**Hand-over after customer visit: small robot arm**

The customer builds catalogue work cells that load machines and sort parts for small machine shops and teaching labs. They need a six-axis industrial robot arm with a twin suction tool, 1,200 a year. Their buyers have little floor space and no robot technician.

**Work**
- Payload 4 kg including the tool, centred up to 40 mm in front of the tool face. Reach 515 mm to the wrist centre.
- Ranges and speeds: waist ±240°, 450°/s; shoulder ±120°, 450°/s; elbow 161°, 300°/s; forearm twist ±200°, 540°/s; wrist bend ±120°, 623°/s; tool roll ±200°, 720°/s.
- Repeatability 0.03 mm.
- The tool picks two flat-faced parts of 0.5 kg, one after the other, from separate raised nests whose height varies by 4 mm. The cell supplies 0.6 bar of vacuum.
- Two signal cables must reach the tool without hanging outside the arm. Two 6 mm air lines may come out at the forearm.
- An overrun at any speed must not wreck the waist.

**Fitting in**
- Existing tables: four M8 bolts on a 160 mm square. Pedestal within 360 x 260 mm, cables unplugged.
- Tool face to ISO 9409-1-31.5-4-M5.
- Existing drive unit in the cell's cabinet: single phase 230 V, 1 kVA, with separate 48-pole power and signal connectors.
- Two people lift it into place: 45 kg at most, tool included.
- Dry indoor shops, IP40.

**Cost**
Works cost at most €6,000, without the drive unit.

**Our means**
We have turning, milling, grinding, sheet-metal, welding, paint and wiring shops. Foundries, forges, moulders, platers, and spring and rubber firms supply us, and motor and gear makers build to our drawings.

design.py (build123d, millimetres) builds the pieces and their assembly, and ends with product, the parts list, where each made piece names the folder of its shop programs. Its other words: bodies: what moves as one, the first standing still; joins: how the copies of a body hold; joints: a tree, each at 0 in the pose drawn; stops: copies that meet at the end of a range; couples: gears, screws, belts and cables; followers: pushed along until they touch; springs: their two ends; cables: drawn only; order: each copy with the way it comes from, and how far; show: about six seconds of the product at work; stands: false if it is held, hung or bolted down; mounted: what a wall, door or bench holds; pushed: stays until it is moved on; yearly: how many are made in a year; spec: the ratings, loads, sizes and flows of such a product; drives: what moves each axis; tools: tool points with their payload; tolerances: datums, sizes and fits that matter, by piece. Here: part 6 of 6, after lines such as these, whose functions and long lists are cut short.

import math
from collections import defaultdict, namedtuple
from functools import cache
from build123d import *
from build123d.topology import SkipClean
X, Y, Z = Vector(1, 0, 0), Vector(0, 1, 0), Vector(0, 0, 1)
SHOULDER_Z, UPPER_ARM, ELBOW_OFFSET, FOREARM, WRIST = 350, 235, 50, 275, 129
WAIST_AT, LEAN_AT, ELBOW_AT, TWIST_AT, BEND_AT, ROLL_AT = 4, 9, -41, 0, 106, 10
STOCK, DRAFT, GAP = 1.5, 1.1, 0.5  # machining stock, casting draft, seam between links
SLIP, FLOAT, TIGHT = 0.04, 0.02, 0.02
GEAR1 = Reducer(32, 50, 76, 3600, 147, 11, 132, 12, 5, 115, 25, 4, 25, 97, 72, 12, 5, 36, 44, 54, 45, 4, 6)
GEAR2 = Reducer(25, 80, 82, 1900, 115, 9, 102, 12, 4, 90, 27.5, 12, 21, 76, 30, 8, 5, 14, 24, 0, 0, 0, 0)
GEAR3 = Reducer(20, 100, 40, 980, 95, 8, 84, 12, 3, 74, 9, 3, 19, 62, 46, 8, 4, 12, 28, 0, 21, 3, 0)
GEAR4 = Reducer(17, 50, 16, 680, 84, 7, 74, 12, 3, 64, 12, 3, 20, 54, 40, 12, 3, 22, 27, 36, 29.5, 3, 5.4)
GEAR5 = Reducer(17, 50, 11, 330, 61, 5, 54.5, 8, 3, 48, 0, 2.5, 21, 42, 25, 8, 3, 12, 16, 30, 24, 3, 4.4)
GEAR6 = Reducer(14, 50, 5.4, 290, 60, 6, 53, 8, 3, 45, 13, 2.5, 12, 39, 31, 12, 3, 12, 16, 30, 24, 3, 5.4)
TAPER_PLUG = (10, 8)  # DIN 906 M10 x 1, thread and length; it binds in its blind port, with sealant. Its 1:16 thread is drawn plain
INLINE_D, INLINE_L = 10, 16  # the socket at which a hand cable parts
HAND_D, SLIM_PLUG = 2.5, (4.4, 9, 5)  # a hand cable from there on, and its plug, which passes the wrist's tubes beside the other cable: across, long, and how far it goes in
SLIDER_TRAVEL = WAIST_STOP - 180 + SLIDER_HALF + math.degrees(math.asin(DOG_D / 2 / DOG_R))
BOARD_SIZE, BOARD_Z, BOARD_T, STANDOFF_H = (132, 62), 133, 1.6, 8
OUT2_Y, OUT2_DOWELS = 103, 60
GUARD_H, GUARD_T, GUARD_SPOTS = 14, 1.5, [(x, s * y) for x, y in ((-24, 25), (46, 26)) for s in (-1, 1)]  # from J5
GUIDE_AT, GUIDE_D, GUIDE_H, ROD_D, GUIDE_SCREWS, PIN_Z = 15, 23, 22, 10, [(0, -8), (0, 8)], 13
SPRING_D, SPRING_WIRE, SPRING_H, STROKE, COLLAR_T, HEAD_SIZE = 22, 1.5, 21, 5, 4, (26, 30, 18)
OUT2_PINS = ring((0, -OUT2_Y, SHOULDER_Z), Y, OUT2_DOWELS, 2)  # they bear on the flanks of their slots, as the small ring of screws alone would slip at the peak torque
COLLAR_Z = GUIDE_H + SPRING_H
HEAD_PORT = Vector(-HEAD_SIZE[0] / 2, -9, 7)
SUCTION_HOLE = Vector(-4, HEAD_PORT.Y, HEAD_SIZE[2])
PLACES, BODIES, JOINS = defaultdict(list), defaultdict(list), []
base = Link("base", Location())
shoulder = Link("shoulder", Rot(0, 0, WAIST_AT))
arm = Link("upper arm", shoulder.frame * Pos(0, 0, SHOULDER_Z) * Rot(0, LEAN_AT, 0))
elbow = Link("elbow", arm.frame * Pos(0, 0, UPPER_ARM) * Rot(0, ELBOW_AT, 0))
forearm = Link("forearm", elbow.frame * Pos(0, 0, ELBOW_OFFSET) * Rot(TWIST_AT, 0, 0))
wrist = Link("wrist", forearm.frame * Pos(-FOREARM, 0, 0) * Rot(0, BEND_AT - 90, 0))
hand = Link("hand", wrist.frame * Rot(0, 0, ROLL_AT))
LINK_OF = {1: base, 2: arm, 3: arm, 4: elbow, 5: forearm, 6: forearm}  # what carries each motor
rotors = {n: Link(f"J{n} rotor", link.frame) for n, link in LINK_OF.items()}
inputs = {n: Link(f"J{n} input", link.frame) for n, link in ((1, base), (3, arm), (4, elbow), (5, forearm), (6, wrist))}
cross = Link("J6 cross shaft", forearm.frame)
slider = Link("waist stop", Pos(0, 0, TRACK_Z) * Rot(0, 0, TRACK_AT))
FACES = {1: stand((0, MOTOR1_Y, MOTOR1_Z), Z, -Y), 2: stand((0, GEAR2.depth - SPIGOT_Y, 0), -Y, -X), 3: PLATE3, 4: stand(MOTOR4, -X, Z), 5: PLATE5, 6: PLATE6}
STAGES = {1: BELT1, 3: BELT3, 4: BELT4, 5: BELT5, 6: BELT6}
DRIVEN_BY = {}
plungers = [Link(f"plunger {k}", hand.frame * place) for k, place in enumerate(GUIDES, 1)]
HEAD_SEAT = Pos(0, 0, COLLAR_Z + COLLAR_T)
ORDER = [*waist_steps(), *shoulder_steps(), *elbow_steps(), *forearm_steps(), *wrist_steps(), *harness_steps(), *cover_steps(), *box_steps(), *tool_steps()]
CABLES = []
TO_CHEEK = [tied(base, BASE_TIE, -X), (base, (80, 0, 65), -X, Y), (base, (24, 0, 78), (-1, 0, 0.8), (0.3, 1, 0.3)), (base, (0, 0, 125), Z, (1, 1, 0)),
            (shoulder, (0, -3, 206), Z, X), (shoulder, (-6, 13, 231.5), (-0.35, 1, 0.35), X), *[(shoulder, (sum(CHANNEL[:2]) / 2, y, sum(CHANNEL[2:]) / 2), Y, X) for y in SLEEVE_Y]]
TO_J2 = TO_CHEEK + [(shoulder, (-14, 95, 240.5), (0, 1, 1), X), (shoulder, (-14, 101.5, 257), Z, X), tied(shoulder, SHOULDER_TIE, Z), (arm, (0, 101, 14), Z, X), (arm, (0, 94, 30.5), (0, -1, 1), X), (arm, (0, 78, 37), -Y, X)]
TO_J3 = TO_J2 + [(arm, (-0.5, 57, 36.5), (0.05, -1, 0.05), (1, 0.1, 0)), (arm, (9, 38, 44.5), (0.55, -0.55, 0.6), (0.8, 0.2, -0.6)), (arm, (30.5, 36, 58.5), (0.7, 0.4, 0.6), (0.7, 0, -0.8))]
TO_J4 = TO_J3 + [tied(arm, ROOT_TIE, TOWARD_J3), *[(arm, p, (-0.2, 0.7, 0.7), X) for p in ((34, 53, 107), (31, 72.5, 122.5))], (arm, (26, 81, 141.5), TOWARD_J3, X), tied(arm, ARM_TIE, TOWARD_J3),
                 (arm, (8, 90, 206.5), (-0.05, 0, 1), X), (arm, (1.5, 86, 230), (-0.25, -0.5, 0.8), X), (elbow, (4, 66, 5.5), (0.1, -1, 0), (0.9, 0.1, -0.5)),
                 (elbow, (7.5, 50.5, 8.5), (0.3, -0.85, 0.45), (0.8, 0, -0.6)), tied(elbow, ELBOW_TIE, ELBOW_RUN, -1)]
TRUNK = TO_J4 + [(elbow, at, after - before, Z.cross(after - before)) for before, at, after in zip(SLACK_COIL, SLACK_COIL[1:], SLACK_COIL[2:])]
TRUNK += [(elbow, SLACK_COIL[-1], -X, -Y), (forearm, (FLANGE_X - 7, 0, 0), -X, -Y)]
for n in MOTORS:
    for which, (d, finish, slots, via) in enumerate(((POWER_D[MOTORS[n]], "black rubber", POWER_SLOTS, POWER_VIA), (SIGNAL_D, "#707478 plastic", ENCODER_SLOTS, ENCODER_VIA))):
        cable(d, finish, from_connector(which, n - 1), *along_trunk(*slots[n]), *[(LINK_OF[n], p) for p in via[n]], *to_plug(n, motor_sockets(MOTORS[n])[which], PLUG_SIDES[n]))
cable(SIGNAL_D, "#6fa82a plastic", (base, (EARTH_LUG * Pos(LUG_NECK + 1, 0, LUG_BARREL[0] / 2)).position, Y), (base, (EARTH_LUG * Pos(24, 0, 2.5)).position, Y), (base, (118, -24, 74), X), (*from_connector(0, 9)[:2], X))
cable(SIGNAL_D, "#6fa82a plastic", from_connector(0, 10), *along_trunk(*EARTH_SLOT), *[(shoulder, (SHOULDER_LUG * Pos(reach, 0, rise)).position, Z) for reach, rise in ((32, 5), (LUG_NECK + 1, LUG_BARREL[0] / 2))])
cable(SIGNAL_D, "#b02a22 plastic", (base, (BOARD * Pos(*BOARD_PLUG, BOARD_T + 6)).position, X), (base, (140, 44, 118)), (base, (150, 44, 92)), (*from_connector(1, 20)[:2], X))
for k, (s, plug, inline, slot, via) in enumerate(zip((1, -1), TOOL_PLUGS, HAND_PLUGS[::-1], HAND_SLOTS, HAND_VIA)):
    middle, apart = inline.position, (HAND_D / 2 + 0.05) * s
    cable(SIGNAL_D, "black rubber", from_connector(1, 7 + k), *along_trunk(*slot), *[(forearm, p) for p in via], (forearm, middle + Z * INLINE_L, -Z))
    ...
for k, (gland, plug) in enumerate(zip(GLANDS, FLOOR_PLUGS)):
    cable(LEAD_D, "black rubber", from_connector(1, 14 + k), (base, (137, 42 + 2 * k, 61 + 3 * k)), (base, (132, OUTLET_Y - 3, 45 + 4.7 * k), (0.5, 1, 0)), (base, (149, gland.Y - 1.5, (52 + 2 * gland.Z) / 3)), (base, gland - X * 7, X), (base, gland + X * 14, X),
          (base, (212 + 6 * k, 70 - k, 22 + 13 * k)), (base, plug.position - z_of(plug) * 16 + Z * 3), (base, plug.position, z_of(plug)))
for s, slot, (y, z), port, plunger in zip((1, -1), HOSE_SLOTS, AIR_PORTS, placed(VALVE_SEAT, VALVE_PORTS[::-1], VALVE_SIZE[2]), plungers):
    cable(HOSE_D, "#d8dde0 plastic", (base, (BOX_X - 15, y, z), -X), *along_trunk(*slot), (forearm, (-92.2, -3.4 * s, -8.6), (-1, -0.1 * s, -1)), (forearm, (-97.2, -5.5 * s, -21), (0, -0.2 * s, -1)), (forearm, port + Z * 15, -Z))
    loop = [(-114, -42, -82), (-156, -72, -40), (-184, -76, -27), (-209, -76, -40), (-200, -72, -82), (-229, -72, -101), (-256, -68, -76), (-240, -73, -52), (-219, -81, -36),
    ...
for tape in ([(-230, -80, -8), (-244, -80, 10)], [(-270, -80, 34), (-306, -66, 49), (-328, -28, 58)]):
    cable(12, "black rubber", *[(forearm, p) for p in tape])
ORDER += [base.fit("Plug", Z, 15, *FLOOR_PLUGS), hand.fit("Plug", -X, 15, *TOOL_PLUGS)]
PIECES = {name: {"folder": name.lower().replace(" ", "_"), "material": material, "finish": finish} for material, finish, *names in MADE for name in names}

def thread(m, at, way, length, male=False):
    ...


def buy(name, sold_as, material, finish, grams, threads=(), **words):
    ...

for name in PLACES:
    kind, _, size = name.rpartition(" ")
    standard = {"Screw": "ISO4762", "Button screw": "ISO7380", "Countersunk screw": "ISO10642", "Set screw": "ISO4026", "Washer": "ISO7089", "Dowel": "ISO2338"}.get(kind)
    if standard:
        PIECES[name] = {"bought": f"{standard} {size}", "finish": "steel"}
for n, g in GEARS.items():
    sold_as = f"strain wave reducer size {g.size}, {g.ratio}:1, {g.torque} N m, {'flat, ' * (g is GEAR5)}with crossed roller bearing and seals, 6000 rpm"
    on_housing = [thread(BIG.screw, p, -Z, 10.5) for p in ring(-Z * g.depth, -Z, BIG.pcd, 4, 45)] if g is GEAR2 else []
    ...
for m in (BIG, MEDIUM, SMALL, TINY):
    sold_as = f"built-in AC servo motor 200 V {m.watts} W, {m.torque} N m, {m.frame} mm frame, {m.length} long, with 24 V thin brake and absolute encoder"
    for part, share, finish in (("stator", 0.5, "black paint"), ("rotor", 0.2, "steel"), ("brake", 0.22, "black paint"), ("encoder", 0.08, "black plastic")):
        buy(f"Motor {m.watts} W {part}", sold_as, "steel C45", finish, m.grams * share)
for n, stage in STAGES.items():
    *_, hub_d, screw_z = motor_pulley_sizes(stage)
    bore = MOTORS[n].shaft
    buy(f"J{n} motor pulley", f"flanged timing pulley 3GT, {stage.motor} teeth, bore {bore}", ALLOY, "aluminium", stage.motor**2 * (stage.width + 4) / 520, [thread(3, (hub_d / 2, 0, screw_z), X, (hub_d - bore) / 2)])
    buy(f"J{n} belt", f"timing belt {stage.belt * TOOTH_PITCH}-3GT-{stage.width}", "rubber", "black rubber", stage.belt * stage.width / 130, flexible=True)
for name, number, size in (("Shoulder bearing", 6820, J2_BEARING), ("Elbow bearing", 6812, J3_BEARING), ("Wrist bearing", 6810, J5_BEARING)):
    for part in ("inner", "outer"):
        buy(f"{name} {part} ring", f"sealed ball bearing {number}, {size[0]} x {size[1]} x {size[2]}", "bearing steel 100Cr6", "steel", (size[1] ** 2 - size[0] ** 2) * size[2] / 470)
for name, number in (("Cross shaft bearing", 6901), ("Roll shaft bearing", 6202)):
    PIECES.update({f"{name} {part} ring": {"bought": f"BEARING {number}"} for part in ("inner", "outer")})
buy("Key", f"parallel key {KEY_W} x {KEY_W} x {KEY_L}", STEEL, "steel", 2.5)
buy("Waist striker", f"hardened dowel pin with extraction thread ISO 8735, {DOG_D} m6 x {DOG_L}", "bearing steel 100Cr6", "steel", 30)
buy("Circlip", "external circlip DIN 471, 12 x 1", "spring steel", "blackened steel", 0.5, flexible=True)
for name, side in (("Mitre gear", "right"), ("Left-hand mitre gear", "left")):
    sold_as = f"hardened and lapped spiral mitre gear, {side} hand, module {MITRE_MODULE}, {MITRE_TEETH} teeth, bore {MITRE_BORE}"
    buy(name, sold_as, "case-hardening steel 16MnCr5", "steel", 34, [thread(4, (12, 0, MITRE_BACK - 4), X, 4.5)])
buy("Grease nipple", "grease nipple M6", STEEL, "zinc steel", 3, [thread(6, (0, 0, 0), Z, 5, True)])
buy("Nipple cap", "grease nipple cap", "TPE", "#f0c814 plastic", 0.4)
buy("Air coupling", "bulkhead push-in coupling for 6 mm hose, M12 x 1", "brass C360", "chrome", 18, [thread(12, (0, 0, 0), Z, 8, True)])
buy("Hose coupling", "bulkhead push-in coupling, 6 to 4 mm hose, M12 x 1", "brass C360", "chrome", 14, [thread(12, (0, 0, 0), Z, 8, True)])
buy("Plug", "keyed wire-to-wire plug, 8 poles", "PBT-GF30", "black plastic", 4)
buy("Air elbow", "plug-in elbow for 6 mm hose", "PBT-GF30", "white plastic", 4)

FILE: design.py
buy("Hose elbow", "elbow M5 for 4 mm hose", "brass C360", "chrome", 4, [thread(5, (0, 0, 0), Z, 4, True)])
buy("Grommet", "split push-in cable grommet for a 12 mm hole", "rubber", "black rubber", 0.5)
buy("Pin hole plug", "push-in plug for a 4 mm hole", "PP", "black plastic", 0.1)
for name, grams in (("Harness tie", 0.8), ("Plug tie", 0.7), ("Hand cable tie", 0.5)):
    buy(name, f"nylon screw-mount {name.lower()}, 3.6 wide, 180 N, M4 eye, drawn closed", "PA6", "white plastic", grams)
for name in ("Bracket tie", "Coil tie"):
    buy(name, "nylon cable tie, 3.6 wide, 180 N, drawn closed", "PA6", "white plastic", 0.4, flexible=True)
buy("Tie saddle", "nylon saddle for a cable tie, M3 eye", "PA6", "white plastic", 0.5)
buy("Harness sleeve", "woven wrap-round cable sleeve, 20 mm", "PET", "black plastic", 1.5, flexible=True)
for name, grams in (("Hand socket", 1.5), ("Hand plug", 0.3)):
    buy(name, f"keyed miniature in-line connector, 8 poles, 1 A, socket {INLINE_D} mm and plug {SLIM_PLUG[0]} mm", "PBT-GF30", "black plastic", grams)
buy("Sealing ring", "copper sealing ring DIN 7603 A, 5 x 9 x 1", "copper", "copper", 0.4)
buy("Vent sealing ring", "copper sealing ring for M3, 3.2 x 6 x 1", "copper", "copper", 0.2)
buy("Grease plug", "taper screw plug DIN906 M10x1, steel, hexagon socket 5", "mild steel S235", "steel", 3.9, [dict(thread(TAPER_PLUG[0], (0, 0, 0), Z, TAPER_PLUG[1], True), taper="1:16")])
PIECES["Shim ring"] = {"bought": "shim_ring 15x21x0.5", "finish": "steel"}
for name, material, finish, grams in (("Earth lug", "copper", "tin", 0.7), ("Earth lug sleeve", "PVC", "blue plastic", 0.1)):
    buy(name, "crimp ring terminal M4, blue, 1.5-2.5 mm2", material, finish, grams)
buy("Gland", "cable gland M8", "brass C360", "chrome", 8, [thread(8, (0, 0, 0), Z, 6, True)])
buy("Receptacle", "keyed rectangular panel connector, 48 poles, pins, coding A, 250 V 10 A", "zinc", "#b9b29b paint", 110)
buy("Signal receptacle", "keyed rectangular panel connector, 48 poles, sockets, coding B, 50 V 3 A", "zinc", "#b9b29b paint", 110)
for name, high in (("Standoff", STANDOFF_H), ("Guard standoff", GUARD_H)):
    buy(name, f"hexagon standoff M3 x {high}, male and female", "brass C360", "brass", 0.21 * high, [thread(3, (0, 0, 0), Z, 6, True), thread(3, Z * high, Z, 6)])
buy("Cell holder", "board holder for one AA cell", "PP", "black plastic", 5)
buy("Cell", "lithium primary cell ER6, 3.6 V 2 Ah, size AA", "steel DC01", "#7a3fa0 plastic", 16)

# The controller also bars the poses in which the forearm or the tool would meet another link
RANGES = {1: (-240 - WAIST_AT, 240 - WAIST_AT), 2: (-120 - LEAN_AT, 120 - LEAN_AT), 3: (-71 - ELBOW_AT, 90 - ELBOW_AT), 4: (-200 - TWIST_AT, 200 - TWIST_AT),
          5: (-120 - BEND_AT, 120 - BEND_AT), 6: (-200 - ROLL_AT, 200 - ROLL_AT)}
RATINGS = {1: (76, 216, 450), 2: (76, 178, 450), 3: (40, 82, 300), 4: (15, 34, 540), 5: (11, 23, 623), 6: (5.4, 16, 720)}  # rated and peak N m, degrees a second
# J3: 0.48 N m x 47/40 x 101 x 0.74 gives 42 N m, and its reducer 40; 4 kg on a level forearm asks 34
CHAIN, AXES = (base, shoulder, arm, elbow, forearm, wrist, hand), (Z, Y, Y, X, Y, Z)
ORIGIN = (0, 0, 0)
JOINTS = [CHAIN[n].hinge(f"J{n}", CHAIN[n - 1], ORIGIN, AXES[n - 1], list(RANGES[n])) for n in RANGES]
JOINTS += [rotors[n].hinge(f"J{n} rotor", LINK_OF[n], FACES[n].position, Y if n == 6 else AXES[n - 1]) for n in rotors]
JOINTS += [inputs[n].hinge(f"J{n} input", wrist if n == 6 else LINK_OF[n], at, AXES[n - 1]) for n, at in ((1, ORIGIN), (3, Z * UPPER_ARM), (4, Z * ELBOW_OFFSET), (5, -X * FOREARM), (6, ORIGIN))]
JOINTS += [cross.hinge("J6 cross shaft", wrist, -X * FOREARM, Y)]
JOINTS += [slider.hinge(slider.name, base, ORIGIN, Z, [-SLIDER_TRAVEL, SLIDER_TRAVEL])]
JOINTS += [{"name": p.name, "type": "slide", "on": hand.name, "moves": p.name, "at": p.point(ORIGIN), "axis": p.way(Z), "range": [-STROKE, 0]} for p in plungers]
# A reducer's input turns against its output; at J2 the housing is what moves, and at J3 the input's bearing does too
RATIOS = {1: -GEAR1.ratio, 2: GEAR2.ratio, 3: GEAR3.ratio + 1, 4: -GEAR4.ratio, 5: -GEAR5.ratio, 6: -GEAR6.ratio}
COUPLES = [{"follows": f"J{n} input" if n in inputs else f"J{n} rotor", "drive": f"J{n}", "ratio": ratio, "unit": True,
            "between": [f"J{n} reducer input-1", f"J{n} reducer {'housing' if n in (2, 3) else 'output'}-1"]} for n, ratio in RATIOS.items()]
COUPLES += [{"follows": "J6 cross shaft", "drive": "J6 input", "ratio": -1, "between": ["Mitre gear-1", "Left-hand mitre gear-1"]}]
COUPLES += [{"follows": f"J{n} rotor", "drive": "J6 cross shaft" if n == 6 else f"J{n} input", "between": [f"J{n} motor pulley-{1 + (n == 6)}", wheel], "belt": f"J{n} belt-1"}
            for n, wheel in zip(STAGES, ("Waist pulley-1", "Elbow pulley-1", "Twist pulley-1", "Bend pulley-1", "J6 motor pulley-1"))]

product = {
    "name": "Six-axis industrial robot arm",
    "yearly": 1200,
    "pieces": PIECES,
    "bodies": {"base": BODIES["base"], **BODIES},
    "joins": JOINS,
    "joints": JOINTS,
    "couples": COUPLES,
    "followers": [{"joint": slider.name, "between": ["Waist stop-1", "Waist striker-1"], "pushed": True}],
    "stops": [*[{"joint": slider.name, "at": at, "between": ["Waist stop-1", f"Waist buffer-{k}"]} for k, at in enumerate((-SLIDER_TRAVEL, SLIDER_TRAVEL), 1)],
              *[{"joint": p.name, "at": at, "between": [f"Plunger-{k}", f"Set screw M3x8-{k}"]} for k, p in enumerate(plungers, 1) for at in (-STROKE, 0)]],
    "springs": [{"copy": f"Plunger spring-{k}", "from": [hand.name, p.point(Z * GUIDE_H)], "to": [p.name, p.point(Z * COLLAR_Z)]} for k, p in enumerate(plungers, 1)],
    "drives": [{"joint": f"J{n}", "by": DRIVEN_BY[n], "rated": rated, "peak": peak, "speed": speed, "brake": True, **({"with": "J5"} if n == 6 else {})} for n, (rated, peak, speed) in RATINGS.items()],
    "tools": [{"on": "Tool flange-1", "at": hand.point(Z * WRIST), "payload_kg": 4}],
    "cables": CABLES,
    # The slots of the J2 output free its two dowels only along the radius, so they are reamed in line with the pilot, in its set-up
    "tolerances": {"Shoulder": {"datums": [[0, -OUT2_Y, SHOULDER_Z + OUT2_DOWELS / 2], [0, STOCK / 2 - OUT2_Y, SHOULDER_Z + (GEAR2.out_d + SLIP) / 2]],
                                "features": [{"at": list(p - Y * 4), "d": 6, "position": SLIP} for p in OUT2_PINS]}},
    "order": ORDER,
    "show": [{"move": {"J2": -45, "J3": 25, "J5": -140}, "seconds": 1.3}, {"move": {"J2": -55, "J5": -132, "plunger 1": -STROKE, "plunger 2": -STROKE}, "seconds": 0.6},
             {"move": {"J2": -20, "J3": 50, "plunger 1": 0, "plunger 2": 0}, "seconds": 0.7}, {"move": {"J1": 120, "J4": 90, "J5": -60, "J6": 180}, "seconds": 1.4},
             {"move": {"J2": -55, "J3": 25, "J4": 0, "J5": -132, "J6": -60}, "seconds": 1.1}, {"move": {f"J{n}": 0 for n in RANGES}, "seconds": 1.4}],
    "stands": False,
    "mounted": ["Base-1"],
    "spec": {"grams": 39700, "volts": 230, "watts": 1000, "ip": 40, "mates": [["Tool flange-1", "PCD 31.5"], ["Base-1", "holes 160"]],
             "flows": [{"of": "air", "bar": 0.6, "in": p.point((HEAD_SEAT * Pos(SUCTION_HOLE - Z)).position), "out": p.point((HEAD_SEAT * Pos(HEAD_PORT - X * 6.5 - Z * 9)).position), "bore": 2} for p in plungers]},
}
